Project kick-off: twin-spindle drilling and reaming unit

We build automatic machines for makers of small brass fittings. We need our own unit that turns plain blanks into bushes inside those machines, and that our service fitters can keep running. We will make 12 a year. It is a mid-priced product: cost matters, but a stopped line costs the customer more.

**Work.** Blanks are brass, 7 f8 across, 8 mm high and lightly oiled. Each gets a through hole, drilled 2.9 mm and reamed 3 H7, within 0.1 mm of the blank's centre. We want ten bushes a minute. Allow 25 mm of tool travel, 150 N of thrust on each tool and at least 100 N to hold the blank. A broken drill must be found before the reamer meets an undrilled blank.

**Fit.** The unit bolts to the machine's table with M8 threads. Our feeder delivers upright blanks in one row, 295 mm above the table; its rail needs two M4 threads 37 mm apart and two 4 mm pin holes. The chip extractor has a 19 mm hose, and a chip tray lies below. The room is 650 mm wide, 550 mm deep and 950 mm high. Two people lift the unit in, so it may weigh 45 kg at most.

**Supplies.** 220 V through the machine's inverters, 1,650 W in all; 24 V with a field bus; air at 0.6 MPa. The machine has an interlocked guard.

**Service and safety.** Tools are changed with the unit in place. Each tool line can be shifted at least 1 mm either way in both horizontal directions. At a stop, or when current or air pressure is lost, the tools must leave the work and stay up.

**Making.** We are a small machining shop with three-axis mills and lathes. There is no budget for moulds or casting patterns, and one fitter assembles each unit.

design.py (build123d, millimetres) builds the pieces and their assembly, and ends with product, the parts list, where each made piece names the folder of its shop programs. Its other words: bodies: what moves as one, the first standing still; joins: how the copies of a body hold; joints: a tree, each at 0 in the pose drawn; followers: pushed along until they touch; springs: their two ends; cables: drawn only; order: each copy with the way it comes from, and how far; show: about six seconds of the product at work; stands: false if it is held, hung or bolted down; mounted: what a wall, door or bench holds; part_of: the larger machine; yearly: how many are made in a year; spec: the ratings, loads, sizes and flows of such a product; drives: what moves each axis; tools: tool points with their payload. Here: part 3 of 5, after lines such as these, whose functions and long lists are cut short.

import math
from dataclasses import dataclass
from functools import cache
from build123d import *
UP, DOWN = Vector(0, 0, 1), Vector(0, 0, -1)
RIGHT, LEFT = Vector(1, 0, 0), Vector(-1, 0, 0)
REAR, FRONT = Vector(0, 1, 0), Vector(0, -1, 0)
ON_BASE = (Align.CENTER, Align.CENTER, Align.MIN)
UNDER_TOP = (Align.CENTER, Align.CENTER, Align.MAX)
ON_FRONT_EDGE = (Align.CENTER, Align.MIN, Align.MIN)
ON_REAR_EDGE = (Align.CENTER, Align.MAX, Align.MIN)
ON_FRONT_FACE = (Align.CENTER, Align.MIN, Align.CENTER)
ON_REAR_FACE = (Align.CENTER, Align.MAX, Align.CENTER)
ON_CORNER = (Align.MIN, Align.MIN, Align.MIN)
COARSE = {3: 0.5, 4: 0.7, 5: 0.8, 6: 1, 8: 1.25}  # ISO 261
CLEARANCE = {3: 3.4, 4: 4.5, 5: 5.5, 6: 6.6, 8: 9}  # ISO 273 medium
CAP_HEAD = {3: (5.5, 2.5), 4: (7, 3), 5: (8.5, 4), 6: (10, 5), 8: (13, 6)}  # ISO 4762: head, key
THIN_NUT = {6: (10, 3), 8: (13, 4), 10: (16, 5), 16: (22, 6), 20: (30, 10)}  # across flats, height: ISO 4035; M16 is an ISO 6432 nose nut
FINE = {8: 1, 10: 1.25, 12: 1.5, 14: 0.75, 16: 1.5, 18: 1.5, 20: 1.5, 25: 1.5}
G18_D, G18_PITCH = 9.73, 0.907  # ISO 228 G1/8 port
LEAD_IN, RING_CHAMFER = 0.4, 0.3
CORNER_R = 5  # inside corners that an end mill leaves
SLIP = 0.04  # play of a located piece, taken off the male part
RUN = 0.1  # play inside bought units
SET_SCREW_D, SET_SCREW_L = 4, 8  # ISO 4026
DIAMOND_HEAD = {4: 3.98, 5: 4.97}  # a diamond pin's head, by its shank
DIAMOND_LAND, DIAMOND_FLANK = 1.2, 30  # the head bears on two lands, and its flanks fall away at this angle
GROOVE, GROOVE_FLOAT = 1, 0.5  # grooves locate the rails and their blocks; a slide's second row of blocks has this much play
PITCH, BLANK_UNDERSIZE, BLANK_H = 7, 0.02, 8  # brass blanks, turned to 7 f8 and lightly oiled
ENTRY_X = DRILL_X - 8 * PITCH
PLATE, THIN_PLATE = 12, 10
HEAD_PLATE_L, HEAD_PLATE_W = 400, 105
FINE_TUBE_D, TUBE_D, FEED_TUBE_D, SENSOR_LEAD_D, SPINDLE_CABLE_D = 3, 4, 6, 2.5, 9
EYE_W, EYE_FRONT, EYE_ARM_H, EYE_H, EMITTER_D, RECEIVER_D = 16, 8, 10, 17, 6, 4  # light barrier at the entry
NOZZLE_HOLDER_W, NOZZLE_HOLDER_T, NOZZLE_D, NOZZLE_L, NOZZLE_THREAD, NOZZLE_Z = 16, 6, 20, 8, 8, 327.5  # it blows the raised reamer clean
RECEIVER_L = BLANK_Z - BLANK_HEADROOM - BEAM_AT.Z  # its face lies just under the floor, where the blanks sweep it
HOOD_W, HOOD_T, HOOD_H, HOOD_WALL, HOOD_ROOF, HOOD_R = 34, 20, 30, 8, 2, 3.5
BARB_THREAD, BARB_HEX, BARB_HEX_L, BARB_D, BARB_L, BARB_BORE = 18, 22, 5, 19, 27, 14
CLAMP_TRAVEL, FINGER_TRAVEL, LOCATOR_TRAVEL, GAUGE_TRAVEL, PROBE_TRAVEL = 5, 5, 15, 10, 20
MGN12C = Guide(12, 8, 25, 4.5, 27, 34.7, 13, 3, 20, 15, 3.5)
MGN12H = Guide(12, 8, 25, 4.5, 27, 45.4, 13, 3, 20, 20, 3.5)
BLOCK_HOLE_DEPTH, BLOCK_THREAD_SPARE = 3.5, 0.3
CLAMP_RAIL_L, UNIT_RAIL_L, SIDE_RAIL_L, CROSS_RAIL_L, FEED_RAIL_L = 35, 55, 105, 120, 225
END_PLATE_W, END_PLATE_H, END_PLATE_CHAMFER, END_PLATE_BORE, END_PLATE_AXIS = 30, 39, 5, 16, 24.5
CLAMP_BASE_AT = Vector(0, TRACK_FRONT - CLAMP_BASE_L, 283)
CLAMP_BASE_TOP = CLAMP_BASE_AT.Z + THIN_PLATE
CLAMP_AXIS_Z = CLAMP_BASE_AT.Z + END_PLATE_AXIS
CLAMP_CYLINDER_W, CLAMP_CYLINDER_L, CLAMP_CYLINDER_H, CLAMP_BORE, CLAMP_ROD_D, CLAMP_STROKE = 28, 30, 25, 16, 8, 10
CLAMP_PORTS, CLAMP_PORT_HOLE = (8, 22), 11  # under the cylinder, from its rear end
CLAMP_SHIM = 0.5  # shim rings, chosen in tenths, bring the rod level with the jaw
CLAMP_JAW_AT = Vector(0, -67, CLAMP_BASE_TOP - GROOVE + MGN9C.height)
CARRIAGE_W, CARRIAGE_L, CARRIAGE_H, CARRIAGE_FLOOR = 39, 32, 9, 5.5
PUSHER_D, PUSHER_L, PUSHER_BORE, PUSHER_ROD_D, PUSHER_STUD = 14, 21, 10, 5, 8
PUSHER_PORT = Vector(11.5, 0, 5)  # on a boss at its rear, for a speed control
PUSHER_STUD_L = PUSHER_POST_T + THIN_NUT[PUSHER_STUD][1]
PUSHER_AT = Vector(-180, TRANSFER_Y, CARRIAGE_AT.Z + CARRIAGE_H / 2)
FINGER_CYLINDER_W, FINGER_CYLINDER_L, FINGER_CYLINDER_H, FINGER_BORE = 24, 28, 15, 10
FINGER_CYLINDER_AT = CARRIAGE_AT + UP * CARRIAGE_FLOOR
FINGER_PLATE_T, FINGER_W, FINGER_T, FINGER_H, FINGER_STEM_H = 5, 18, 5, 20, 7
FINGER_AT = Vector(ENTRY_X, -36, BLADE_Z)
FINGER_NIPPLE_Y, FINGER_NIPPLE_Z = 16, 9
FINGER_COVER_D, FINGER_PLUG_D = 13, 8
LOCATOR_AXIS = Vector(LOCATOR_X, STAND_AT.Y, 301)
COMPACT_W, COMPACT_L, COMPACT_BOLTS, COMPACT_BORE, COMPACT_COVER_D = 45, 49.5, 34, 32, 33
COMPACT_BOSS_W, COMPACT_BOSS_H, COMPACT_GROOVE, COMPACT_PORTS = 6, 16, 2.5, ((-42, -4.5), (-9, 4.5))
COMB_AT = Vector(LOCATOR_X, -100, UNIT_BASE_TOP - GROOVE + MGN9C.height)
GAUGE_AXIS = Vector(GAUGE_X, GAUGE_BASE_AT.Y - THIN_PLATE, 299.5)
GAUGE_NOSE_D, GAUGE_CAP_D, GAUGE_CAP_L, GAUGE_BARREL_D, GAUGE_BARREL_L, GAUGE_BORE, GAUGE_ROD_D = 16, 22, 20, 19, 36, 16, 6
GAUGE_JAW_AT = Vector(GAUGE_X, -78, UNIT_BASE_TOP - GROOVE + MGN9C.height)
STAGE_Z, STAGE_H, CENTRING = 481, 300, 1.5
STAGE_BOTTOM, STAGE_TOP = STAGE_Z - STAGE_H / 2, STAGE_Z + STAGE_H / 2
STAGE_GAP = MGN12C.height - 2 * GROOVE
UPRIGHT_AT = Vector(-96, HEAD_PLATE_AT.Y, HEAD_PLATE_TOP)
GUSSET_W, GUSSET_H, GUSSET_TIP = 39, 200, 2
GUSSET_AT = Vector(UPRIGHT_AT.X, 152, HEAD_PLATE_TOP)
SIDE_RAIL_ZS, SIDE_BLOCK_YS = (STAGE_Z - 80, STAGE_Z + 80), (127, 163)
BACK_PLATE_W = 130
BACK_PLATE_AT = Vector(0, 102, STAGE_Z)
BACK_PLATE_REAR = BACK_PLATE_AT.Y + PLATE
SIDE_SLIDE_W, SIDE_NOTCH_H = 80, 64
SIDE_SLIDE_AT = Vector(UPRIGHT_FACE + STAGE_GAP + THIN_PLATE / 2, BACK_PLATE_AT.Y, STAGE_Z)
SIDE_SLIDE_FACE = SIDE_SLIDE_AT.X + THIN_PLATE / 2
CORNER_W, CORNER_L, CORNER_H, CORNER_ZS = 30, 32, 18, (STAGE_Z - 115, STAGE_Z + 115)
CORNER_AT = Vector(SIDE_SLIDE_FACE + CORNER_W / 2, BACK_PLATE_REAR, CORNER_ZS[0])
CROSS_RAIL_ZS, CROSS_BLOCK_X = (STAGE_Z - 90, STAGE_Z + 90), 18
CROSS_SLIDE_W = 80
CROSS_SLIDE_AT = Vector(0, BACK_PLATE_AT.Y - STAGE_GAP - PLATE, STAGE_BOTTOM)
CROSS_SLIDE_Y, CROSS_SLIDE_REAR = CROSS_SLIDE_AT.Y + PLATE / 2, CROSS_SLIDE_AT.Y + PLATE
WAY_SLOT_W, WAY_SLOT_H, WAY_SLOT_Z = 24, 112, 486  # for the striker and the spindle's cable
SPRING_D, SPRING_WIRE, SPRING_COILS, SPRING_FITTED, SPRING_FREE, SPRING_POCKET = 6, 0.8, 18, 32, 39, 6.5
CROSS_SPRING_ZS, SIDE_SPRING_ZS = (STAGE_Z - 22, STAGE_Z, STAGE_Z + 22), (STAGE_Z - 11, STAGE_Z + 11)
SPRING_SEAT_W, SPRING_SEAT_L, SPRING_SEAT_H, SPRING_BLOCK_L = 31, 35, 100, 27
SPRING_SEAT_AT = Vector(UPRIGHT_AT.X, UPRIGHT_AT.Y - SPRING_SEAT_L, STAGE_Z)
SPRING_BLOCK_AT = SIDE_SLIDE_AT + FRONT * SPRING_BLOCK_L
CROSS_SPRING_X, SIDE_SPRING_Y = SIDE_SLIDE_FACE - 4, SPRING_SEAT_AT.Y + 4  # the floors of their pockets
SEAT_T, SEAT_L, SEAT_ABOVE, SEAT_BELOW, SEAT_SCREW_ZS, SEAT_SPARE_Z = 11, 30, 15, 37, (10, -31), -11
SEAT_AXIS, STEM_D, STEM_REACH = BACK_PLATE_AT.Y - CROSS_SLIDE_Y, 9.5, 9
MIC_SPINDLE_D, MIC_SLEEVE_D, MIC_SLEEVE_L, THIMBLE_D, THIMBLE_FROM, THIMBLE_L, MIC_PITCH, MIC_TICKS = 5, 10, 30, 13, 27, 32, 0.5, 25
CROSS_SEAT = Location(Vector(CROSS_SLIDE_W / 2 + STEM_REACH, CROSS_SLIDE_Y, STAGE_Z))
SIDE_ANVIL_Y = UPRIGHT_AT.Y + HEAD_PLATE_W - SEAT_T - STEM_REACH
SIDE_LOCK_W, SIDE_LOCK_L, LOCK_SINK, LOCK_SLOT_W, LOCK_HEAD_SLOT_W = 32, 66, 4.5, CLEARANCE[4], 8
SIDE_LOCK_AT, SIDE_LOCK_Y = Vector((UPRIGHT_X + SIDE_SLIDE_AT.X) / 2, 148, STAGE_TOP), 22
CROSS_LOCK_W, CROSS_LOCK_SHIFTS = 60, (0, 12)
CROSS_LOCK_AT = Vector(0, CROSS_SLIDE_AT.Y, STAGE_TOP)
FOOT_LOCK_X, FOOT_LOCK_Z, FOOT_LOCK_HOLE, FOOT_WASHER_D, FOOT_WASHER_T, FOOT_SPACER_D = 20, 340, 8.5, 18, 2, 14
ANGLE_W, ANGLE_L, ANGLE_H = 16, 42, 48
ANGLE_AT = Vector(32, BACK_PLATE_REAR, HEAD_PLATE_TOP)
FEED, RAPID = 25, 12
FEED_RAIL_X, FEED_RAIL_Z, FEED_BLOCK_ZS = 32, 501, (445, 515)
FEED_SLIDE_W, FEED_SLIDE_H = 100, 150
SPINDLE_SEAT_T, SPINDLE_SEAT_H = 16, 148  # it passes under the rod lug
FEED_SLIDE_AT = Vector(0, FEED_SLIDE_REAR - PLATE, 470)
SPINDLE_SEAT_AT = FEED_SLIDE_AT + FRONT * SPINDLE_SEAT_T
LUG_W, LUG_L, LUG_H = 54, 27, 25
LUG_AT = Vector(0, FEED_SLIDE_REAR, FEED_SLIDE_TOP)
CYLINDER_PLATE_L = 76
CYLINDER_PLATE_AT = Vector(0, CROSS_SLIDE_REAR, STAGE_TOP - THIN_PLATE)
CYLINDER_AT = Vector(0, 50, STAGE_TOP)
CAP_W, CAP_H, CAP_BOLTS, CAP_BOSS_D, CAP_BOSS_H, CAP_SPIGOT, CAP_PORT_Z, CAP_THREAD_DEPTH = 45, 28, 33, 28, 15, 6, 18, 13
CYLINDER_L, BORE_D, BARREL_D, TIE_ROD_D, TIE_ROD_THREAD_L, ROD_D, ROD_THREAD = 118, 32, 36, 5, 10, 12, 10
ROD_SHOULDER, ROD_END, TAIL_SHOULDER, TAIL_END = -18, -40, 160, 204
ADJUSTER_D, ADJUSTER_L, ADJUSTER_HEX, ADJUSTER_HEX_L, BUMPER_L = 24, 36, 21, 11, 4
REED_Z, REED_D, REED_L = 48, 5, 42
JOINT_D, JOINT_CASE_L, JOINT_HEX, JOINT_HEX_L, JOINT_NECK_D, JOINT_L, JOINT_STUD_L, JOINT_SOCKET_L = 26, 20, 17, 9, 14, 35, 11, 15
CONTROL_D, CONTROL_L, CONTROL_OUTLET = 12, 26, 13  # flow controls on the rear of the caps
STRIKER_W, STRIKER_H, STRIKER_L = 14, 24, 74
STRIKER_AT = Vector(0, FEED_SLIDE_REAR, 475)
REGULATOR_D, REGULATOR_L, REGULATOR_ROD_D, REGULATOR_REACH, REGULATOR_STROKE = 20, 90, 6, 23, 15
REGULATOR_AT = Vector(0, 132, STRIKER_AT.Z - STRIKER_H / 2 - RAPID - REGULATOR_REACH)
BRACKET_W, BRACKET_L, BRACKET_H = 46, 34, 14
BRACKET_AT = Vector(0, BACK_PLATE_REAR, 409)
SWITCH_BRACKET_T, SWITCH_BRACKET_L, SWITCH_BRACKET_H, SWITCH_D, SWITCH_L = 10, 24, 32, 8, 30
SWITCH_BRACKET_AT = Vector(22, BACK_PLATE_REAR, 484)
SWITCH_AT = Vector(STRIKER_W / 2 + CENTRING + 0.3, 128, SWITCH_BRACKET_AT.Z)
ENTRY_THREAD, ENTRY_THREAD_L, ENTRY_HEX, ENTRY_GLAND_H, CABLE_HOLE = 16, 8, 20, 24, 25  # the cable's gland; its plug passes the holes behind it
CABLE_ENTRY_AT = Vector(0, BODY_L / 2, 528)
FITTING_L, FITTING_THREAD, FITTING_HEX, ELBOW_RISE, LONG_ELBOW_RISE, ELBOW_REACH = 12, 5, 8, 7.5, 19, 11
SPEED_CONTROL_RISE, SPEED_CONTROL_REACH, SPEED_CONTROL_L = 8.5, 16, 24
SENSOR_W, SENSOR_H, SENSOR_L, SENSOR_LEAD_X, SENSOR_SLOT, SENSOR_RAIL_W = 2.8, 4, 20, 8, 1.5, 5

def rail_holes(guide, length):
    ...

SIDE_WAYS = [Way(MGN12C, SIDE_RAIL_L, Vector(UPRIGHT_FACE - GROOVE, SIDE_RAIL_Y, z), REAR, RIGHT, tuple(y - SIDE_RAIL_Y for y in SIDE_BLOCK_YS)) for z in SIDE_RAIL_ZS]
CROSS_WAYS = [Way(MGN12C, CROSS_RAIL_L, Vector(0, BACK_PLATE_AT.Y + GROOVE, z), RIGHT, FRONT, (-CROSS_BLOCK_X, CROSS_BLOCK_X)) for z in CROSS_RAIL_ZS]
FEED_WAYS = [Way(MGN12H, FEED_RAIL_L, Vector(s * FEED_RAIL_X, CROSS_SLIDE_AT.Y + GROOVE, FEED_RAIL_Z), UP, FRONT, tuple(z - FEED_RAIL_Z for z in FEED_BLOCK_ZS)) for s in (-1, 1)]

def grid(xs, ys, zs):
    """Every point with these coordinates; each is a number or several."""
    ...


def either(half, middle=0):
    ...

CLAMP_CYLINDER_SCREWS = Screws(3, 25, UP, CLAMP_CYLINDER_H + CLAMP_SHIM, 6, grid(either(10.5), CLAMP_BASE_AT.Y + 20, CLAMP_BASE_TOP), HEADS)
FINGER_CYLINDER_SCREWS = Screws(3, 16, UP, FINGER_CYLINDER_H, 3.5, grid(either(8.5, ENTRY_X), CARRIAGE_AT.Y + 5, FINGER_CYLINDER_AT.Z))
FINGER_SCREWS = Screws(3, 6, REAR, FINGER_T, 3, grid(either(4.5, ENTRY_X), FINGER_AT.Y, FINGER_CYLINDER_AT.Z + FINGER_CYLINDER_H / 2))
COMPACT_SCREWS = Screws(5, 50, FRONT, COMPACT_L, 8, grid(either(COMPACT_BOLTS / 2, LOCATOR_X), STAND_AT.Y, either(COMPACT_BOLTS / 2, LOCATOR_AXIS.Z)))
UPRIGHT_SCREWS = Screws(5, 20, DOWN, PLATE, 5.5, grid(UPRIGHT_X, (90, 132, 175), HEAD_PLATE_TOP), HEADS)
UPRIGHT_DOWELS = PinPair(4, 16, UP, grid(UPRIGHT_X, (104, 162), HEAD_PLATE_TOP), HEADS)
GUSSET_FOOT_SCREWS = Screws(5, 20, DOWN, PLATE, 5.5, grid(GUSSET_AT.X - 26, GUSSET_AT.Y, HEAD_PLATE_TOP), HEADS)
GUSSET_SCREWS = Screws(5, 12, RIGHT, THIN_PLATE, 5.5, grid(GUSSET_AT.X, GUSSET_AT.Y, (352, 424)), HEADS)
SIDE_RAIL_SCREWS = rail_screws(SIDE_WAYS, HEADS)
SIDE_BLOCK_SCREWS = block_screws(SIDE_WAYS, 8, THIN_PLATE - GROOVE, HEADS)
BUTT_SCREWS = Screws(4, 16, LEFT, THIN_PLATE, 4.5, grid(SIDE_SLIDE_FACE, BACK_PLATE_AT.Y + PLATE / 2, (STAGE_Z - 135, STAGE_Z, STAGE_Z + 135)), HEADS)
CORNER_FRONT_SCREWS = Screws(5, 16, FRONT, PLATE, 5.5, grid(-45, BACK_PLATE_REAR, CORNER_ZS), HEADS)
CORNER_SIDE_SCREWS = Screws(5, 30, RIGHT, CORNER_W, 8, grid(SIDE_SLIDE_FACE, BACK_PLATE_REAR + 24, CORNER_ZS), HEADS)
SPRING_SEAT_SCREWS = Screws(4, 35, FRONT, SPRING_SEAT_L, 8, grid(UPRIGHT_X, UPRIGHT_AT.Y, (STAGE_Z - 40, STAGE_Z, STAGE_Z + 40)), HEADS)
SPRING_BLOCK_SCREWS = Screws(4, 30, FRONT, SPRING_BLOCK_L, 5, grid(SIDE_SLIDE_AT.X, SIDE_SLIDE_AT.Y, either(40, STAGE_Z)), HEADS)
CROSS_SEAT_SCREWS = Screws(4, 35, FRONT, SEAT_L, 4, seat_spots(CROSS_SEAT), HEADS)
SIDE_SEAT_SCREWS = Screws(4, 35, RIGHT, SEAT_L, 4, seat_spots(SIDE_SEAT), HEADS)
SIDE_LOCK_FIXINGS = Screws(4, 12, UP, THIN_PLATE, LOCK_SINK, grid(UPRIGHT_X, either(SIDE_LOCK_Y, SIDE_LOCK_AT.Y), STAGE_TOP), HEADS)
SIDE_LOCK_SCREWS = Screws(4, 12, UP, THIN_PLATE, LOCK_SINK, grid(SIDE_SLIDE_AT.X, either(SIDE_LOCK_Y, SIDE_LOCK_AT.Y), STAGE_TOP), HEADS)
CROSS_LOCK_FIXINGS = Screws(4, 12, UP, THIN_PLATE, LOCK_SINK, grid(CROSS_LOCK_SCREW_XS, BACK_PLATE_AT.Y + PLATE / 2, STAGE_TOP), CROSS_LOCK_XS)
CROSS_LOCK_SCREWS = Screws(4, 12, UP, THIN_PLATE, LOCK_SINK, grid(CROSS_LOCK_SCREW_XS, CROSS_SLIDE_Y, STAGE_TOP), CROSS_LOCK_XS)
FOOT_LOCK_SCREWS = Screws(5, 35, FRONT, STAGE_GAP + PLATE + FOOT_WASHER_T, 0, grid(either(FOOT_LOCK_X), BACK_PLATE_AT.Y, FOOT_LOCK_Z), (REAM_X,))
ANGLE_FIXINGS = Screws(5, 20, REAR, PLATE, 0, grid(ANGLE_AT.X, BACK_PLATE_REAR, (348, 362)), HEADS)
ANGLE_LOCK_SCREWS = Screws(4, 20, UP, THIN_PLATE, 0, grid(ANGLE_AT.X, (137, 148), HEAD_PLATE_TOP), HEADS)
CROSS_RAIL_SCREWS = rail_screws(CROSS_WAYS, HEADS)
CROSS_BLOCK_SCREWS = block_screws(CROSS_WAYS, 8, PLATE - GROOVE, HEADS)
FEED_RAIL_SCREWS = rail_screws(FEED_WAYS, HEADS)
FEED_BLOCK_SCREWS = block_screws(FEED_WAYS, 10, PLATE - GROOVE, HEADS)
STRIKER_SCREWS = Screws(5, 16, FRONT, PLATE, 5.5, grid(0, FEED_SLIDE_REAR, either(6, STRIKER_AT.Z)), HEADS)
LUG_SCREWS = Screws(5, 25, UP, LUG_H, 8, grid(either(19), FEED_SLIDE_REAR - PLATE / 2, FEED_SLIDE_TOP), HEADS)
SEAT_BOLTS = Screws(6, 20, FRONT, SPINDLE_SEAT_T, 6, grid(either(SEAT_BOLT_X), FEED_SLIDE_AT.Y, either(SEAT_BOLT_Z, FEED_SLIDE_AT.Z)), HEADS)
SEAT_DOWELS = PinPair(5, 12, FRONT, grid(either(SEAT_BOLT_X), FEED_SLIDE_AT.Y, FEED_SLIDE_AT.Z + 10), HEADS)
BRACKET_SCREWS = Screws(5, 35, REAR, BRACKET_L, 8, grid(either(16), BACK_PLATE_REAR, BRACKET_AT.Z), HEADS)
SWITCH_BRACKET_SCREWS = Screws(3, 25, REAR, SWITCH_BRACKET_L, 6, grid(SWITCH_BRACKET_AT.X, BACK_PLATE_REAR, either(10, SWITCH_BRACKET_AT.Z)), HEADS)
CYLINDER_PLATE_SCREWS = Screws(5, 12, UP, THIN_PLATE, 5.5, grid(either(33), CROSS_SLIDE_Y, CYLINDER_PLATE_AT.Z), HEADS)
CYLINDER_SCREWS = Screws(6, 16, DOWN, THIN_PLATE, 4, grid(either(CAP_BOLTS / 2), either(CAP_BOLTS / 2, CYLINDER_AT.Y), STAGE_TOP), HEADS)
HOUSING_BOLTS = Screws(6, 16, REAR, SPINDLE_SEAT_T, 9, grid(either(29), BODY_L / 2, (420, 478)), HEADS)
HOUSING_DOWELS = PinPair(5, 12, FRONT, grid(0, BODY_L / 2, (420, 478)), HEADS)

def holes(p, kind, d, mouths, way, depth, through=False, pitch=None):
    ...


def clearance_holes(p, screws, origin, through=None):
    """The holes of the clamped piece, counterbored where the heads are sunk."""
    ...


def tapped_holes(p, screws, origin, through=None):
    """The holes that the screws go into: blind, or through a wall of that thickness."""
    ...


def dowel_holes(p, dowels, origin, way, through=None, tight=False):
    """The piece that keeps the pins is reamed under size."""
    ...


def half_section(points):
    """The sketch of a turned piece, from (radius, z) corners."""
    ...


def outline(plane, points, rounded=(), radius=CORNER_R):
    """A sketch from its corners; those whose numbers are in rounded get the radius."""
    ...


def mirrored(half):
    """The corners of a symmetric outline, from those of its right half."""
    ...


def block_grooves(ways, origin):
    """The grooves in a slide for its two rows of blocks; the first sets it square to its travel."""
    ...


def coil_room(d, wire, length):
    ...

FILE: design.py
# ---- Centring stages
def make_upright():
    with BuildPart() as p:
        Box(THIN_PLATE, HEAD_PLATE_W, STAGE_TOP - UPRIGHT_AT.Z, align=ON_CORNER)
        with Locations(*[(THIN_PLATE, 0, z - UPRIGHT_AT.Z) for z in SIDE_RAIL_ZS]):
            Box(GROOVE, HEAD_PLATE_W, MGN12C.rail_w + SLIP, align=(Align.MAX, Align.MIN, Align.CENTER), mode=Mode.SUBTRACT)
        tapped_holes(p, SIDE_RAIL_SCREWS, UPRIGHT_AT, THIN_PLATE - GROOVE)
        tapped_holes(p, SIDE_SEAT_SCREWS, UPRIGHT_AT, THIN_PLATE)
        clearance_holes(p, GUSSET_SCREWS, UPRIGHT_AT)
        for screws in (UPRIGHT_SCREWS, SPRING_SEAT_SCREWS, SIDE_LOCK_FIXINGS):
            tapped_holes(p, screws, UPRIGHT_AT)
        dowel_holes(p, UPRIGHT_DOWELS, UPRIGHT_AT, DOWN)
    return p.part


def make_gusset():
    with BuildPart() as p:
        extrude(outline(Plane.XZ, [(0, 0), (0, GUSSET_H), (-GUSSET_TIP, GUSSET_H), (-GUSSET_W, 0)]), amount=PLATE / 2, both=True)
        tapped_holes(p, GUSSET_SCREWS, GUSSET_AT)
        tapped_holes(p, GUSSET_FOOT_SCREWS, GUSSET_AT)
    return p.part


def make_side_slide():
    anvil = SIDE_ANVIL_Y - SIDE_SLIDE_AT.Y
    low, high = either(SIDE_NOTCH_H / 2, (SEAT_ABOVE - SEAT_BELOW) / 2)
    corners = [(0, -STAGE_H / 2), (SIDE_SLIDE_W, -STAGE_H / 2), (SIDE_SLIDE_W, low), (anvil, low), (anvil, high), (SIDE_SLIDE_W, high), (SIDE_SLIDE_W, STAGE_H / 2), (0, STAGE_H / 2)]
    with BuildPart() as p:
        extrude(outline(Plane.YZ, corners, (3, 4), 7), amount=THIN_PLATE / 2, both=True)
        block_grooves(SIDE_WAYS, SIDE_SLIDE_AT)
        clearance_holes(p, SIDE_BLOCK_SCREWS, SIDE_SLIDE_AT)
        clearance_holes(p, BUTT_SCREWS, SIDE_SLIDE_AT)
        tapped_holes(p, CORNER_SIDE_SCREWS, SIDE_SLIDE_AT, THIN_PLATE)
        tapped_holes(p, SPRING_BLOCK_SCREWS, SIDE_SLIDE_AT)
        tapped_holes(p, SIDE_LOCK_SCREWS, SIDE_SLIDE_AT)
    return p.part


def way_slot(origin):
    with BuildSketch(Plane.XZ, mode=Mode.PRIVATE) as slot:
        with Locations((0, WAY_SLOT_Z - origin.Z)):
            RectangleRounded(WAY_SLOT_W, WAY_SLOT_H, 7)
    extrude(slot.sketch, amount=PLATE, dir=REAR, mode=Mode.SUBTRACT)


def lock_plate_holes(p, screws, origin, through=None):
    """Two places for the cross lock plate: it sits further to the right on the reaming head."""
    for shift in CROSS_LOCK_SHIFTS:
        tapped_holes(p, screws, origin - RIGHT * shift, through)

def make_back_plate():
    with BuildPart() as p:
        Box(BACK_PLATE_W, PLATE, STAGE_H, align=ON_FRONT_FACE)
        with Locations(*[(0, 0, z - STAGE_Z) for z in CROSS_RAIL_ZS]):
            Box(BACK_PLATE_W, GROOVE, MGN12C.rail_w + SLIP, align=ON_FRONT_FACE, mode=Mode.SUBTRACT)
        way_slot(BACK_PLATE_AT)
        tapped_holes(p, CROSS_RAIL_SCREWS, BACK_PLATE_AT, PLATE - GROOVE)
        for screws in (CROSS_SEAT_SCREWS, FOOT_LOCK_SCREWS, ANGLE_FIXINGS, BRACKET_SCREWS, SWITCH_BRACKET_SCREWS):
            tapped_holes(p, screws, BACK_PLATE_AT, PLATE)
        clearance_holes(p, CORNER_FRONT_SCREWS, BACK_PLATE_AT)
        tapped_holes(p, BUTT_SCREWS, BACK_PLATE_AT)
        lock_plate_holes(p, CROSS_LOCK_FIXINGS, BACK_PLATE_AT)
    return p.part


def make_corner_block():
    with BuildPart() as p:
        Box(CORNER_W, CORNER_L, CORNER_H, align=ON_FRONT_FACE)
        clearance_holes(p, CORNER_SIDE_SCREWS, CORNER_AT)
        tapped_holes(p, CORNER_FRONT_SCREWS, CORNER_AT)
    return p.part


def make_cross_slide():
    height = CYLINDER_PLATE_AT.Z - STAGE_BOTTOM
    groove_from = FEED_RAIL_Z - FEED_RAIL_L / 2 - CORNER_R - STAGE_BOTTOM
    with BuildPart() as p:
        Box(CROSS_SLIDE_W, PLATE, height, align=ON_FRONT_EDGE)
        with BuildSketch(Plane.XZ):
            with Locations(*[(x, groove_from) for x in either(FEED_RAIL_X)]):
                RectangleRounded(MGN12H.rail_w + SLIP, height, CORNER_R, align=(Align.CENTER, Align.MIN))
        extrude(amount=-GROOVE, mode=Mode.SUBTRACT)
        block_grooves(CROSS_WAYS, CROSS_SLIDE_AT)
        way_slot(CROSS_SLIDE_AT)
        tapped_holes(p, FEED_RAIL_SCREWS, CROSS_SLIDE_AT, PLATE - GROOVE)
        clearance_holes(p, CROSS_BLOCK_SCREWS, CROSS_SLIDE_AT)
        holes(p, "drill", FOOT_LOCK_HOLE, grid(either(FOOT_LOCK_X), 0, FOOT_LOCK_Z - STAGE_BOTTOM), FRONT, PLATE, through=True)
        tapped_holes(p, CYLINDER_PLATE_SCREWS, CROSS_SLIDE_AT)
        mouths = [s - CROSS_SLIDE_AT for s in grid(-CROSS_SLIDE_W / 2, CROSS_SLIDE_Y, CROSS_SPRING_ZS)]
        holes(p, "flat", SPRING_POCKET, mouths, LEFT, CROSS_SPRING_X + SPRING_FITTED + CROSS_SLIDE_W / 2)
    return p.part


def make_spring_seat():
    corners = [(0, 0), (SPRING_SEAT_W, 0), (SPRING_SEAT_W, THIN_PLATE), (THIN_PLATE, THIN_PLATE), (THIN_PLATE, SPRING_SEAT_L), (0, SPRING_SEAT_L)]
    with BuildPart() as p:
        extrude(outline(Plane.XY, corners), amount=SPRING_SEAT_H / 2, both=True)
        clearance_holes(p, SPRING_SEAT_SCREWS, SPRING_SEAT_AT)
        mouths = [s - SPRING_SEAT_AT for s in grid(SIDE_SLIDE_AT.X, SPRING_SEAT_AT.Y + THIN_PLATE, SIDE_SPRING_ZS)]
        holes(p, "flat", SPRING_POCKET, mouths, REAR, SPRING_SEAT_AT.Y + THIN_PLATE - SIDE_SPRING_Y)
    return p.part


def make_spring_block():
    with BuildPart() as p:
        Box(THIN_PLATE, SPRING_BLOCK_L, SPRING_SEAT_H, align=ON_FRONT_FACE)
        clearance_holes(p, SPRING_BLOCK_SCREWS, SPRING_BLOCK_AT)
        holes(p, "flat", SPRING_POCKET, grid(0, 0, [z - STAGE_Z for z in SIDE_SPRING_ZS]), FRONT, SIDE_SPRING_Y + SPRING_FITTED - SPRING_BLOCK_AT.Y)
        holes(p, "flat", SPRING_POCKET, [s - SPRING_BLOCK_AT for s in grid(SIDE_SLIDE_FACE, CROSS_SLIDE_Y, CROSS_SPRING_ZS)], RIGHT, SIDE_SLIDE_FACE - CROSS_SPRING_X)
    return p.part


def make_spring():
    return coil_room(SPRING_D, SPRING_WIRE, SPRING_FITTED)


def make_micrometer_seat():
    front = SEAT_AXIS - SEAT_L
    with BuildPart() as p:
        with Locations((0, front, -SEAT_BELOW)):
            Box(SEAT_T, SEAT_L, SEAT_ABOVE + SEAT_BELOW, align=ON_CORNER)
        clearance_holes(p, CROSS_SEAT_SCREWS, CROSS_SEAT.position)
        holes(p, "ream", STEM_D, [(SEAT_T, 0, 0)], RIGHT, SEAT_T, through=True)
        holes(p, "tap", SET_SCREW_D, [(SEAT_T / 2, front, 0)], FRONT, -front - STEM_D / 4, through=True)
        holes(p, "tap", 5, [(SEAT_T / 2, front, SEAT_SPARE_Z)], FRONT, 8)
    return p.part


def lock_slots(spots, rotation):
    """Stepped slots that leave the lock screws the stage's travel."""
    for width, depth in ((LOCK_SLOT_W, THIN_PLATE), (LOCK_HEAD_SLOT_W, LOCK_SINK)):
        with BuildSketch(Plane.XY.offset(THIN_PLATE), mode=Mode.PRIVATE) as slots:
            with Locations(*spots):
                SlotCenterToCenter(2 * CENTRING + 1, width, rotation=rotation)
        extrude(slots.sketch, amount=depth, dir=DOWN, mode=Mode.SUBTRACT)


def make_side_lock_plate():
    with BuildPart() as p:
        Box(SIDE_LOCK_W, SIDE_LOCK_L, THIN_PLATE, align=ON_BASE)
        lock_slots([s - SIDE_LOCK_AT for s in SIDE_LOCK_FIXINGS.spots + SIDE_LOCK_SCREWS.spots], 90)
    return p.part


def make_cross_lock_plate():
    with BuildPart() as p:
        Box(CROSS_LOCK_W, BACK_PLATE_REAR - CROSS_LOCK_AT.Y, THIN_PLATE, align=ON_FRONT_EDGE)
        lock_slots([s - CROSS_LOCK_AT for s in CROSS_LOCK_SCREWS.spots], 0)
        clearance_holes(p, CROSS_LOCK_FIXINGS, CROSS_LOCK_AT)
    return p.part


def make_foot_angle():
    corners = [(0, 0), (ANGLE_L, 0), (ANGLE_L, THIN_PLATE), (PLATE, THIN_PLATE), (PLATE, ANGLE_H), (0, ANGLE_H)]
    first, last = (s - ANGLE_AT for s in ANGLE_LOCK_SCREWS.spots)
    with BuildPart() as p:
        extrude(outline(Plane.YZ, corners, (3,)), amount=ANGLE_W / 2, both=True)
        with BuildSketch():
            with Locations((first + last) / 2):
                SlotCenterToCenter(last.Y - first.Y + 2 * CENTRING + 1, LOCK_SLOT_W, rotation=90)
        extrude(amount=THIN_PLATE, mode=Mode.SUBTRACT)
        clearance_holes(p, ANGLE_FIXINGS, ANGLE_AT)
    return p.part


def make_ring(outside, bore, length):
    with BuildPart() as p:
        Cylinder(outside / 2, length, align=ON_BASE)
        chamfer(p.edges().filter_by(GeomType.CIRCLE), RING_CHAMFER)
        Cylinder(bore / 2, length, align=ON_BASE, mode=Mode.SUBTRACT)
    return p.part


def make_lock_spacer():
    return make_ring(FOOT_SPACER_D, CLEARANCE[FOOT_LOCK_SCREWS.d], STAGE_GAP)


def make_lock_washer():
    return make_ring(FOOT_WASHER_D, CLEARANCE[FOOT_LOCK_SCREWS.d], FOOT_WASHER_T)


# ---- Feed
def make_cylinder_plate():
    with BuildPart() as p:
        Box(CROSS_SLIDE_W, CYLINDER_PLATE_L, THIN_PLATE, align=ON_REAR_EDGE)
        holes(p, "bore", CAP_BOSS_D, [CYLINDER_AT - CYLINDER_PLATE_AT], UP, THIN_PLATE, through=True)
        clearance_holes(p, CYLINDER_SCREWS, CYLINDER_PLATE_AT)
        clearance_holes(p, CYLINDER_PLATE_SCREWS, CYLINDER_PLATE_AT)
        lock_plate_holes(p, CROSS_LOCK_SCREWS, CYLINDER_PLATE_AT, THIN_PLATE)
    return p.part


def make_feed_slide():
    with BuildPart() as p:
        Box(FEED_SLIDE_W, PLATE, FEED_SLIDE_H, align=ON_FRONT_FACE)
        block_grooves(FEED_WAYS, FEED_SLIDE_AT)
        clearance_holes(p, FEED_BLOCK_SCREWS, FEED_SLIDE_AT)
        clearance_holes(p, STRIKER_SCREWS, FEED_SLIDE_AT)
        tapped_holes(p, SEAT_BOLTS, FEED_SLIDE_AT, PLATE)
        tapped_holes(p, LUG_SCREWS, FEED_SLIDE_AT)
        dowel_holes(p, SEAT_DOWELS, FEED_SLIDE_AT, FRONT, PLATE, tight=True)
        holes(p, "drill", CABLE_HOLE, [(0, 0, CABLE_ENTRY_AT.Z - FEED_SLIDE_AT.Z)], FRONT, PLATE, through=True)
    return p.part


def make_spindle_seat():
    with BuildPart() as p:
        Box(FEED_SLIDE_W, SPINDLE_SEAT_T, SPINDLE_SEAT_H, align=ON_FRONT_FACE)
        clearance_holes(p, SEAT_BOLTS, SPINDLE_SEAT_AT)
        clearance_holes(p, HOUSING_BOLTS, SPINDLE_SEAT_AT)
        dowel_holes(p, SEAT_DOWELS, SPINDLE_SEAT_AT, REAR)
        dowel_holes(p, HOUSING_DOWELS, SPINDLE_SEAT_AT, FRONT, tight=True)
        holes(p, "drill", CABLE_HOLE, [(0, 0, CABLE_ENTRY_AT.Z - SPINDLE_SEAT_AT.Z)], FRONT, SPINDLE_SEAT_T, through=True)
    return p.part


def make_rod_lug():
    with BuildPart() as p:
        Box(LUG_W, LUG_L, LUG_H, align=ON_REAR_EDGE)
        clearance_holes(p, LUG_SCREWS, LUG_AT)
        holes(p, "tap", ROD_THREAD, [(0, CYLINDER_AT.Y - LUG_AT.Y, LUG_H)], UP, JOINT_STUD_L + 3, pitch=FINE[ROD_THREAD])
    return p.part


def make_striker():
    with BuildPart() as p:
        Box(STRIKER_W, STRIKER_L, STRIKER_H, align=ON_FRONT_FACE)
        tapped_holes(p, STRIKER_SCREWS, STRIKER_AT)
    return p.part


def make_regulator_bracket():
    with BuildPart() as p:
        Box(BRACKET_W, BRACKET_L, BRACKET_H, align=ON_FRONT_FACE)
        holes(p, "tap", REGULATOR_D, [(0, REGULATOR_AT.Y - BRACKET_AT.Y, BRACKET_H / 2)], UP, BRACKET_H, True, FINE[REGULATOR_D])
        clearance_holes(p, BRACKET_SCREWS, BRACKET_AT)
    return p.part


def make_switch_bracket():
    with BuildPart() as p:
        Box(SWITCH_BRACKET_T, SWITCH_BRACKET_L, SWITCH_BRACKET_H, align=ON_FRONT_FACE)
        holes(p, "tap", SWITCH_D, [(SWITCH_BRACKET_T / 2, SWITCH_AT.Y - SWITCH_BRACKET_AT.Y, 0)], RIGHT, SWITCH_BRACKET_T, True, FINE[SWITCH_D])
        clearance_holes(p, SWITCH_BRACKET_SCREWS, SWITCH_BRACKET_AT)
    return p.part


# ---- Bought parts
def rod(d, z0, z1, mode=Mode.ADD, at=(0, 0)):
    """A round length along z."""
    with Locations((*at, z0)):
        Cylinder(d / 2, z1 - z0, align=ON_BASE, mode=mode)


def hexagon(flats, z0, z1, mode=Mode.ADD, rotation=0):
    with BuildSketch(Plane.XY.offset(z0), mode=Mode.PRIVATE) as sketch:
        RegularPolygon(flats / 2, 6, major_radius=False, rotation=rotation)
    extrude(sketch.sketch, amount=z1 - z0, mode=mode)


def peg(d, start, way, length, mode=Mode.ADD):
    """A round length from a point along a direction."""
    with Locations(Plane(start, z_dir=way)):
        Cylinder(d / 2, length, align=ON_BASE, mode=mode)


def thread(male, d, start, end, pitch=None):
    return {"male": male, "d": d, "pitch": pitch or COARSE[d], "from": list(start), "to": list(end)}


def through_bolt_holes(screws, frame):
    """The counterbored holes of a bought cylinder that lies in that frame."""
    way = frame.to_local_coords(frame.origin + screws.way)
    for spot in screws.spots:
        mouth = frame.to_local_coords(spot) + way * screws.through
        peg(screws.d + 0.3, mouth, -way, screws.through, Mode.SUBTRACT)
        if screws.sink:
            peg(CAP_HEAD[screws.d][0] + 0.3, mouth, -way, screws.sink, Mode.SUBTRACT)


@cache
def make_screw(d, length):
    head, key = CAP_HEAD[d]
    with BuildPart() as p:
        revolve(half_section([(0, -length), (0.4 * d, -length), (d / 2, 0.1 * d - length), (d / 2, 0), (head / 2, 0), (head / 2, 0.9 * d), (0.45 * head, d), (0, d)]), Axis.Z)
        hexagon(key, 0.45 * d, d, Mode.SUBTRACT)
    return p.part


@cache
def make_dowel(d, length):
    with BuildPart() as p:
        rod(d, 0, length)
        chamfer(p.edges().filter_by(GeomType.CIRCLE), 0.1 * d)
    return p.part


@cache
def make_diamond_pin(d, length):
    """A round shank, and a head that is relieved along x."""
    r, land = DIAMOND_HEAD[d] / 2, DIAMOND_LAND / 2
    tip = math.sqrt(r**2 - land**2) + land / math.tan(math.radians(DIAMOND_FLANK))
    waist = tip * math.tan(math.radians(DIAMOND_FLANK))
    with BuildPart() as p:
        rod(2 * r, length / 2, length)
        chamfer(p.edges().sort_by(Axis.Z)[-1], 0.1 * d)
        extrude(outline(Plane.XY, mirrored([(0, -tip), (waist, 0), (0, tip)])), amount=length, dir=UP, mode=Mode.INTERSECT)
        rod(d, 0, length / 2)
        chamfer(p.edges().sort_by(Axis.Z)[0], 0.1 * d)
    return p.part


def make_set_screw(d=SET_SCREW_D, length=SET_SCREW_L):
    with BuildPart() as p:
        rod(d, -length, 0)
        chamfer(p.edges().sort_by(Axis.Z)[0], 0.12 * d)
        hexagon(d / 2, -2, 0, Mode.SUBTRACT)
    return p.part


@cache
def make_thin_nut(d):
    flats, height = THIN_NUT[d]
    corner = flats / math.sqrt(3)
    edge = (corner - flats / 2) * 0.6
    with BuildPart() as p:
        hexagon(flats, 0, height)
        revolve(half_section([(d / 2, 0), (flats / 2, 0), (corner + 0.1, edge), (corner + 0.1, height - edge), (flats / 2, height), (d / 2, height)]), Axis.Z, mode=Mode.INTERSECT)
    return p.part


def rail_section(g, play):
    """A ball groove runs along each flank."""
    half, groove = g.rail_w / 2 + play, g.rail_h - 2.2
    return outline(Plane.YZ, mirrored([(half, 0), (half, groove - 1), (half - 0.9, groove), (half, groove + 1), (half, g.rail_h + 5 * play)]))


@cache
def make_rail(g, length):
    with BuildPart() as p:
        extrude(rail_section(g, 0), amount=length / 2, both=True)
        with Locations(*[(x, 0, g.rail_h) for x in rail_holes(g, length)]):
            CounterBoreHole(3.5 / 2, 6 / 2, g.rail_sink, g.rail_h)
    return p.part


@cache
def make_block(g):
    with BuildPart() as p:
        with Locations((0, 0, g.gap)):
            Box(g.block_l - 12, g.block_w, g.height - g.gap, align=ON_BASE)
            Box(g.block_l, g.block_w - 0.4, g.height - g.gap - 0.3, align=ON_BASE)
            Box(g.step + 6, g.block_w, g.height - g.gap, align=ON_BASE)
        extrude(rail_section(g, RUN / 4), amount=g.block_l / 2, both=True, mode=Mode.SUBTRACT)
        with Locations((0, 0, g.height)), GridLocations(g.step, g.across, 2, 2):
            Hole(3 / 2, BLOCK_HOLE_DEPTH)
    return p.part


def block_threads(g):
    return [thread(False, 3, s, s + DOWN * g.thread) for s in grid(either(g.step / 2), either(g.across / 2), g.height)]


def make_micrometer_sleeve():
    with BuildPart() as p:
        rod(STEM_D - SLIP / 4, 0, SEAT_T)
        rod(MIC_SLEEVE_D, SEAT_T, SEAT_T + MIC_SLEEVE_L)
        rod(MIC_SPINDLE_D, 0, SEAT_T + MIC_SLEEVE_L, Mode.SUBTRACT)
        with Locations(*[(0, -MIC_SLEEVE_D / 2, THIMBLE_FROM - i) for i in range(1, 7)]):
            Box(2.5, 0.5, 0.2, mode=Mode.SUBTRACT)
    return p.part


def make_micrometer_thimble():
    end, bore = THIMBLE_FROM + THIMBLE_L, MIC_SLEEVE_D + 2 * RUN
    with BuildPart() as p:
        revolve(half_section([(0, -STEM_REACH), (MIC_SPINDLE_D / 2, -STEM_REACH), (MIC_SPINDLE_D / 2, end - 12), (bore / 2, end - 12), (bore / 2, THIMBLE_FROM), (bore / 2 + 0.4, THIMBLE_FROM),
                              (THIMBLE_D / 2 - 0.4, THIMBLE_FROM + 3), (THIMBLE_D / 2, THIMBLE_FROM + 3), (THIMBLE_D / 2, end - 0.5), (THIMBLE_D / 2 - 0.5, end), (0, end)]), Axis.Z)
        with Locations((0, 0, THIMBLE_FROM + 3)), PolarLocations(THIMBLE_D / 2, MIC_TICKS):
            Box(0.4, 0.2, 3, align=ON_BASE, mode=Mode.SUBTRACT)
    return p.part


def make_cylinder_cap():
    """Its outer face lies on z = 0, the boss below and the spigot above; the port faces +y."""
    with BuildPart() as p:
        Box(CAP_W, CAP_W, CAP_H, align=ON_BASE)
        chamfer(p.edges().filter_by(Axis.Z), 1.5)
        rod(CAP_BOSS_D - SLIP, -CAP_BOSS_H, 0)
        chamfer(p.edges().sort_by(Axis.Z)[0], 1)
        rod(BORE_D, CAP_H, CAP_H + CAP_SPIGOT)
        rod(ROD_D + RUN / 2, -CAP_BOSS_H, CAP_H, Mode.SUBTRACT)
        rod(ROD_D + 6, CAP_PORT_Z - 4, CAP_H + CAP_SPIGOT, Mode.SUBTRACT)
        for x, y, _ in grid(either(CAP_BOLTS / 2), either(CAP_BOLTS / 2), 0):
            rod(CYLINDER_SCREWS.d, 0, CAP_THREAD_DEPTH, Mode.SUBTRACT, (x, y))
            rod(TIE_ROD_D, CAP_H - TIE_ROD_THREAD_L - 2, CAP_H, Mode.SUBTRACT, (x, y))
        peg(G18_D, (0, CAP_W / 2, CAP_PORT_Z), FRONT, 8, Mode.SUBTRACT)
        peg(4, (0, CAP_W / 2, CAP_PORT_Z), FRONT, CAP_W / 2, Mode.SUBTRACT)
    return p.part


def make_cylinder_barrel():
    with BuildPart() as p:
        rod(BARREL_D, CAP_H, CYLINDER_L - CAP_H)
        rod(BORE_D, CAP_H, CYLINDER_L - CAP_H, Mode.SUBTRACT)
    return p.part


def make_tie_rod():
    with BuildPart() as p:
        rod(TIE_ROD_D, CAP_H - TIE_ROD_THREAD_L, CYLINDER_L - CAP_H + TIE_ROD_THREAD_L)
    return p.part


def piston(bore, z0, z1):
    """A piston with a seal at each end."""
    rod(bore - 1, z0, z1)
    for z in (z0 + 0.15 * (z1 - z0), z0 + 0.65 * (z1 - z0)):
        rod(bore - RUN / 2, z, z + 0.2 * (z1 - z0))


def make_cylinder_rod():
    with BuildPart() as p:
        rod(ROD_THREAD, ROD_END, TAIL_END)
        chamfer(p.edges().sort_by(Axis.Z)[-1], 0.8)
        rod(ROD_D, ROD_SHOULDER, TAIL_SHOULDER)
        piston(BORE_D, CAP_H + CAP_SPIGOT + FEED, CYLINDER_L - CAP_H - CAP_SPIGOT)
    return p.part


def make_stroke_adjuster():
    top = BUMPER_L + ADJUSTER_L
    with BuildPart() as p:
        rod(ADJUSTER_D, 0, top - ADJUSTER_HEX_L)
        revolve(half_section([(ADJUSTER_D / 2 - 0.6, BUMPER_L), (ADJUSTER_D / 2, BUMPER_L - 0.4), (ADJUSTER_D / 2, BUMPER_L + 0.4)]), Axis.Z, mode=Mode.SUBTRACT)
        hexagon(ADJUSTER_HEX, top - ADJUSTER_HEX_L, top, rotation=30)
        revolve(half_section([(ADJUSTER_HEX / 2 - 0.5, top), (ADJUSTER_D / 2 + 0.5, top - 1.5), (ADJUSTER_D / 2 + 0.5, top)]), Axis.Z, mode=Mode.SUBTRACT)
        rod(ROD_D + 0.5, 0, top - ADJUSTER_HEX_L, Mode.SUBTRACT)
        rod(ROD_THREAD, 0, top, Mode.SUBTRACT)
    return p.part


def make_reed_switch():
    """On its clamp, which grips the front left tie rod."""
    tie, front = -CAP_BOLTS / 2, -(BARREL_D + REED_D) / 2
    with BuildPart() as p:
        with Locations((-32, front - 3.5, REED_Z)):
            Box(32, 4, 12, align=(Align.MIN, Align.MIN, Align.CENTER))
            Box(18, 12, 12, align=(Align.MIN, Align.MIN, Align.CENTER))
        rod(REED_D, CAP_H + 1, CAP_H + 1 + REED_L, at=(0, front))
        rod(TIE_ROD_D, 0, CYLINDER_L, Mode.SUBTRACT, (tie, tie))
        with Locations((tie, tie, REED_Z)):
            Box(TIE_ROD_D, 12, 12, align=ON_FRONT_FACE, mode=Mode.SUBTRACT)
        rod(BARREL_D + RUN, 0, CYLINDER_L, Mode.SUBTRACT)
        with Locations((-24, front, REED_Z)):
            Box(1, 2, 12, align=ON_REAR_FACE, mode=Mode.SUBTRACT)
        with Locations((-24, front - 3.5, REED_Z)):
            Box(1, 2, 12, align=ON_FRONT_FACE, mode=Mode.SUBTRACT)
        with Locations((-4, front - 3.5, REED_Z)):  # the seam of the switch's holder
            Box(0.6, 0.8, 12, align=ON_FRONT_FACE, mode=Mode.SUBTRACT)
        peg(5.5, (-32, front + 1, REED_Z), LEFT, 1.5)  # the head of the clamp's screw
        rod(3, REED_Z + 6, REED_Z + 7, at=(-19, front - 0.5))
    return p.part


def make_floating_joint():
    with BuildPart() as p:
        rod(JOINT_D, 0, JOINT_CASE_L)
        chamfer(p.edges().filter_by(GeomType.CIRCLE), 1.5)
        rod(ROD_THREAD, -JOINT_STUD_L, 0)
        hexagon(JOINT_HEX, JOINT_CASE_L, JOINT_CASE_L + JOINT_HEX_L, rotation=30)
        rod(JOINT_NECK_D, JOINT_CASE_L, JOINT_L)
        rod(ROD_THREAD, JOINT_L - JOINT_SOCKET_L, JOINT_L, Mode.SUBTRACT)
    return p.part


def make_flow_control():
    with BuildPart() as p:
        rod(G18_D, -6, 0)
        hexagon(CONTROL_D, 0, 6)
        rod(CONTROL_D - 1, 6, CONTROL_L)
        peg(9, (0, 0, CONTROL_OUTLET), RIGHT, CONTROL_OUTLET)
        rod(4, -6, CONTROL_L, Mode.SUBTRACT)
    return p.part


def make_fitting():
    with BuildPart() as p:
        rod(FITTING_THREAD, -3.5, 0)
        hexagon(FITTING_HEX, 0, 4)
        rod(FITTING_HEX, 4, FITTING_L)
        rod(2.5, -3.5, FITTING_L, Mode.SUBTRACT)
    return p.part


@cache
def make_elbow(rise):
    """Its outlet points along x."""
    with BuildPart() as p:
        rod(FITTING_THREAD, -3.5, 0)
        hexagon(FITTING_HEX, 0, rise - 4.5)
        rod(7.8, 0, rise + 4)
        peg(7.5, (0, 0, rise), RIGHT, ELBOW_REACH)
        rod(2.5, -3.5, rise + 1.5, Mode.SUBTRACT)
        peg(2.2, (0, 0, rise), RIGHT, ELBOW_REACH, Mode.SUBTRACT)
    return p.part


def make_speed_control():
    """Its outlet points along x; the needle and its lock nut are on top."""
    with BuildPart() as p:
        rod(FITTING_THREAD, -3.5, 0)
        hexagon(FITTING_HEX, 0, SPEED_CONTROL_RISE - 5)
        rod(9.6, SPEED_CONTROL_RISE - 5, SPEED_CONTROL_RISE + 5)
        hexagon(7, SPEED_CONTROL_RISE + 5, SPEED_CONTROL_RISE + 7.5)
        rod(5, SPEED_CONTROL_RISE, SPEED_CONTROL_L)
        peg(8.4, (0, 0, SPEED_CONTROL_RISE), RIGHT, SPEED_CONTROL_REACH)
        rod(2.5, -3.5, SPEED_CONTROL_RISE + 1.5, Mode.SUBTRACT)
        peg(2, (0, 0, SPEED_CONTROL_RISE), RIGHT, SPEED_CONTROL_REACH, Mode.SUBTRACT)
    return p.part


def make_hose_barb():
    r, bore = BARB_D / 2, BARB_BORE / 2
    ridges = [corner for z in (BARB_L - 16, BARB_L - 10.5, BARB_L - 5) for corner in ((r, z), (r + 0.5, z), (r, z + 5))]
    with BuildPart() as p:
        hexagon(BARB_HEX, 0, BARB_HEX_L, rotation=30)
        revolve(half_section([(bore, -HOOD_WALL), (BARB_THREAD / 2, -HOOD_WALL), (BARB_THREAD / 2, 0), (r, 0), *ridges, (bore, BARB_L)]), Axis.Z)
        rod(BARB_BORE, 0, BARB_HEX_L, Mode.SUBTRACT)
    return p.part


def make_regulator_body():
    with BuildPart() as p:
        rod(REGULATOR_D, -REGULATOR_L, 0)
        rod(14, -REGULATOR_L - 7, -REGULATOR_L)
        rod(12, -12 - REGULATOR_STROKE - 8, -12, Mode.SUBTRACT)
        rod(REGULATOR_ROD_D + RUN / 2, -12, 0, Mode.SUBTRACT)
    return p.part


def make_regulator_rod():
    with BuildPart() as p:
        rod(REGULATOR_ROD_D, -12, REGULATOR_REACH)
        rod(12, REGULATOR_REACH - 6, REGULATOR_REACH)
        piston(12, -20, -12)
    return p.part


def make_inductive_switch():
    with BuildPart() as p:
        rod(SWITCH_D, 0, SWITCH_L)
    return p.part


def make_emitter():
    with BuildPart() as p:
        rod(EMITTER_D, -EYE_H, EYE_H)
    return p.part


def make_receiver():
    with BuildPart() as p:
        rod(RECEIVER_D, 0, RECEIVER_L)
        hexagon(7, -3, 0)
    return p.part


def make_air_nozzle():
    """A ball nozzle in a round body; its stem passes through the holder."""
    with BuildPart() as p:
        revolve(half_section([(1, -NOZZLE_HOLDER_T - 6), (NOZZLE_THREAD / 2 - 0.5, -NOZZLE_HOLDER_T - 6), (NOZZLE_THREAD / 2 - 0.5, -NOZZLE_HOLDER_T), (NOZZLE_THREAD / 2, -NOZZLE_HOLDER_T), (NOZZLE_THREAD / 2, 0), (NOZZLE_D / 2, 0),
                              (NOZZLE_D / 2, NOZZLE_L - 3), (NOZZLE_D / 2 - 2, NOZZLE_L - 2), (5.5, NOZZLE_L - 2), (5.5, NOZZLE_L - 3), (4.5, NOZZLE_L - 3), (2, NOZZLE_L + 2), (1, NOZZLE_L + 2)]), Axis.Z)
    return p.part


def make_cylinder_switch():
    """Its lead leaves the top at the end toward x; the clamping screw is at the other."""
    with BuildPart() as p:
        Box(SENSOR_L, SENSOR_W, SENSOR_H, align=ON_BASE)
        rod(2, SENSOR_H - 1, SENSOR_H, Mode.SUBTRACT, (-SENSOR_LEAD_X, 0))
    return p.part


def switch_slot(seat, length):
    """seat: the middle of the switch's foot, in the cylinder's own frame."""
    with Locations(seat):
        Box(length, SENSOR_W, SENSOR_H, align=ON_BASE, mode=Mode.SUBTRACT)


def switch_rail(seat, length):
    """A slotted rail for the switch of a round cylinder."""
    with Locations(seat):
        Box(length, SENSOR_RAIL_W, 2 * SENSOR_SLOT)
    switch_slot(seat, length)


# Each small cylinder is built along z, the way its rod goes out; only the twin's rods go out the other way, down.
CLAMP_FRAME = Plane(Vector(0, CLAMP_BASE_AT.Y, CLAMP_AXIS_Z), x_dir=RIGHT, z_dir=REAR)
CLAMP_UNDERSIDE = CLAMP_AXIS_Z - CLAMP_BASE_TOP - CLAMP_SHIM

CLAMP_ROD_L = CLAMP_JAW_AT.Y - CLAMP_BASE_AT.Y
CLAMP_SEATS = [Plane(side * (CLAMP_CYLINDER_W / 2 - SENSOR_SLOT) + UP * 11, x_dir=DOWN, z_dir=side) for side in (RIGHT, LEFT)]


def make_clamp_cylinder():
    with BuildPart() as p:
        with Locations((0, CLAMP_UNDERSIDE, 0)):
            Box(CLAMP_CYLINDER_W, CLAMP_CYLINDER_H, CLAMP_CYLINDER_L, align=ON_REAR_EDGE)
        chamfer(p.edges().filter_by(Axis.Z).group_by(Axis.Y)[0], 1)
        rod(END_PLATE_BORE - SLIP, -7, 0)
        hexagon(6, -7, -4, Mode.SUBTRACT)
        rod(CLAMP_BORE, 5, 5 + 8 + CLAMP_STROKE, Mode.SUBTRACT)
        rod(CLAMP_ROD_D + RUN / 2, 5, CLAMP_CYLINDER_L, Mode.SUBTRACT)
        through_bolt_holes(CLAMP_CYLINDER_SCREWS, CLAMP_FRAME)
        for z, aside in zip(CLAMP_PORTS, (-2, 0)):
            peg(FITTING_THREAD, (0, CLAMP_UNDERSIDE, z), FRONT, 4.5, Mode.SUBTRACT)
            peg(1.5, (0, CLAMP_UNDERSIDE - 4, z + aside), FRONT, 3, Mode.SUBTRACT)
        for seat in CLAMP_SEATS:
            switch_slot(seat, 2 * CLAMP_CYLINDER_L)
    return p.part


def make_clamp_rod():
    with BuildPart() as p:
        piston(CLAMP_BORE, 5, 13)
        rod(CLAMP_ROD_D, 13, CLAMP_ROD_L)
        rod(5, CLAMP_ROD_L, CLAMP_ROD_L + 7)
    return p.part


PUSHER_FRAME = Plane(PUSHER_AT, x_dir=REAR, z_dir=RIGHT)
PUSHER_ROD_L = ENTRY_X - CARRIAGE_W / 2 - PUSHER_AT.X
PUSHER_SLOT_WAY = RIGHT.rotate(Axis.Z, 50)
PUSHER_SEAT = Plane(PUSHER_SLOT_WAY * PUSHER_D / 2 + UP * PUSHER_L / 2, x_dir=DOWN, z_dir=PUSHER_SLOT_WAY)


def make_pusher_cylinder():
    with BuildPart() as p:
        rod(PUSHER_STUD, -PUSHER_STUD_L, 0)
        rod(PUSHER_D, 0, PUSHER_L - 7)
        hexagon(PUSHER_D - 1.5, PUSHER_L - 7, PUSHER_L - 2, rotation=30)
        rod(PUSHER_D - 6, PUSHER_L - 2, PUSHER_L - 1)
        peg(FITTING_HEX, PUSHER_PORT, LEFT, PUSHER_PORT.X)
        switch_rail(PUSHER_SEAT.shift_origin(PUSHER_SEAT.origin + DOWN * 3.5), PUSHER_L - 7)
        rod(PUSHER_BORE, 3, 3 + 5 + PITCH, Mode.SUBTRACT)
        rod(PUSHER_ROD_D + RUN / 2, 3, PUSHER_L, Mode.SUBTRACT)
        peg(FITTING_THREAD, PUSHER_PORT, LEFT, 4.5, Mode.SUBTRACT)
        peg(1.5, PUSHER_PORT + DOWN * 1.6, LEFT, PUSHER_PORT.X, Mode.SUBTRACT)
    return p.part


def make_pusher_rod():
    with BuildPart() as p:
        piston(PUSHER_BORE, 3, 8)
        rod(PUSHER_ROD_D, 8, PUSHER_ROD_L)
        hexagon(7, PUSHER_ROD_L - 2.5, PUSHER_ROD_L)
        rod(4, PUSHER_ROD_L, PUSHER_ROD_L + 5)
    return p.part


FINGER_FRAME = Plane(FINGER_CYLINDER_AT + UP * FINGER_CYLINDER_H / 2, x_dir=RIGHT, z_dir=REAR)
FINGER_REACH = FINGER_AT.Y - FINGER_CYLINDER_AT.Y
FINGER_SEAT = Plane((SENSOR_SLOT - FINGER_CYLINDER_W / 2, -5.2, FINGER_CYLINDER_L - SENSOR_L / 2), x_dir=UP, z_dir=LEFT)


def make_finger_cylinder():
    with BuildPart() as p:
        Box(FINGER_CYLINDER_W, FINGER_CYLINDER_H, FINGER_CYLINDER_L, align=ON_BASE)
        rod(FINGER_COVER_D, 0, 1.5, Mode.SUBTRACT)
        rod(FINGER_PLUG_D, 0.5, 1.5)
        nipple = (0, FINGER_CYLINDER_H / 2 - FINGER_NIPPLE_Z, FINGER_NIPPLE_Y)
        peg(FINE_TUBE_D + 1, nipple, LEFT, FINGER_CYLINDER_W / 2 + 3)
        rod(FINGER_BORE, 10, 10 + 6 + FINGER_TRAVEL, Mode.SUBTRACT)
        rod(4 + RUN / 2, 10, FINGER_CYLINDER_L, Mode.SUBTRACT)
        rod(3 + RUN / 2, 12, FINGER_CYLINDER_L, Mode.SUBTRACT, (8.5, 0))
        through_bolt_holes(FINGER_CYLINDER_SCREWS, FINGER_FRAME)
        switch_slot(FINGER_SEAT, SENSOR_L)
    return p.part


def make_finger_rod():
    with BuildPart() as p:
        piston(FINGER_BORE, 10, 16)
        rod(4, 16, FINGER_REACH - FINGER_PLATE_T)
        rod(3, 13, FINGER_REACH - FINGER_PLATE_T, at=(8.5, 0))
        with Locations((0, 0, FINGER_REACH)):
            Box(FINGER_CYLINDER_W - 2, FINGER_CYLINDER_H - 3, FINGER_PLATE_T, align=UNDER_TOP)
        for spot in FINGER_SCREWS.spots:
            peg(FINGER_SCREWS.d, FINGER_FRAME.to_local_coords(spot), DOWN, FINGER_PLATE_T - 0.4, Mode.SUBTRACT)
    return p.part


LOCATOR_FRAME = Plane(LOCATOR_AXIS, x_dir=RIGHT, z_dir=REAR)
LOCATOR_JOINT_Z = COMB_AT.Y - JOINT_L - LOCATOR_AXIS.Y
COMPACT_PORT_X = -COMPACT_W / 2 - COMPACT_BOSS_W
LOCATOR_SEAT = Plane((COMPACT_W / 2 - COMPACT_GROOVE, 0, -27), x_dir=UP, z_dir=RIGHT)


def make_compact_cylinder():
    with BuildPart() as p:
        with BuildSketch():
            RectangleRounded(COMPACT_W, COMPACT_W, 4)
            with Locations((-COMPACT_W / 2, 0)):
                RectangleRounded(2 * COMPACT_BOSS_W, COMPACT_BOSS_H, 1)
            for turn in (0, 90, 270):  # switch grooves
                with PolarLocations(COMPACT_W / 2, 1, turn), Locations((0, -7), (0, 0), (0, 7)):
                    Rectangle(2 * COMPACT_GROOVE, SENSOR_W, mode=Mode.SUBTRACT)
        extrude(amount=-COMPACT_L)
        revolve(half_section([(0, -COMPACT_L), (COMPACT_COVER_D / 2 + 1, -COMPACT_L), (COMPACT_COVER_D / 2, 1 - COMPACT_L), (COMPACT_COVER_D / 2, 4 - COMPACT_L), (COMPACT_COVER_D / 2 - 1.5, 2.5 - COMPACT_L), (0, 2.5 - COMPACT_L)]), Axis.Z, mode=Mode.SUBTRACT)
        rod(COMPACT_BORE, -COMPACT_L + 8, -COMPACT_L + 8 + 14 + LOCATOR_TRAVEL, Mode.SUBTRACT)
        rod(ROD_D + RUN / 2, -COMPACT_L + 8, 0, Mode.SUBTRACT)
        through_bolt_holes(COMPACT_SCREWS, LOCATOR_FRAME)
        for z, up in COMPACT_PORTS:
            peg(FITTING_THREAD, (COMPACT_PORT_X, -up, z), RIGHT, 5, Mode.SUBTRACT)
    return p.part


def make_compact_rod():
    with BuildPart() as p:
        piston(COMPACT_BORE, -COMPACT_L + 8, -COMPACT_L + 22)
        rod(ROD_D, -COMPACT_L + 22, LOCATOR_JOINT_Z - 8)
        rod(ROD_THREAD, 0, LOCATOR_JOINT_Z + JOINT_SOCKET_L - 2)
    return p.part


GAUGE_FRAME = Plane(GAUGE_AXIS, x_dir=RIGHT, z_dir=REAR)
GAUGE_BODY_L = 2 * GAUGE_CAP_L + GAUGE_BARREL_L
GAUGE_ROD_L = GAUGE_JAW_AT.Y - GAUGE_AXIS.Y
GAUGE_PORT_FACE = GAUGE_CAP_D / 2 - 1
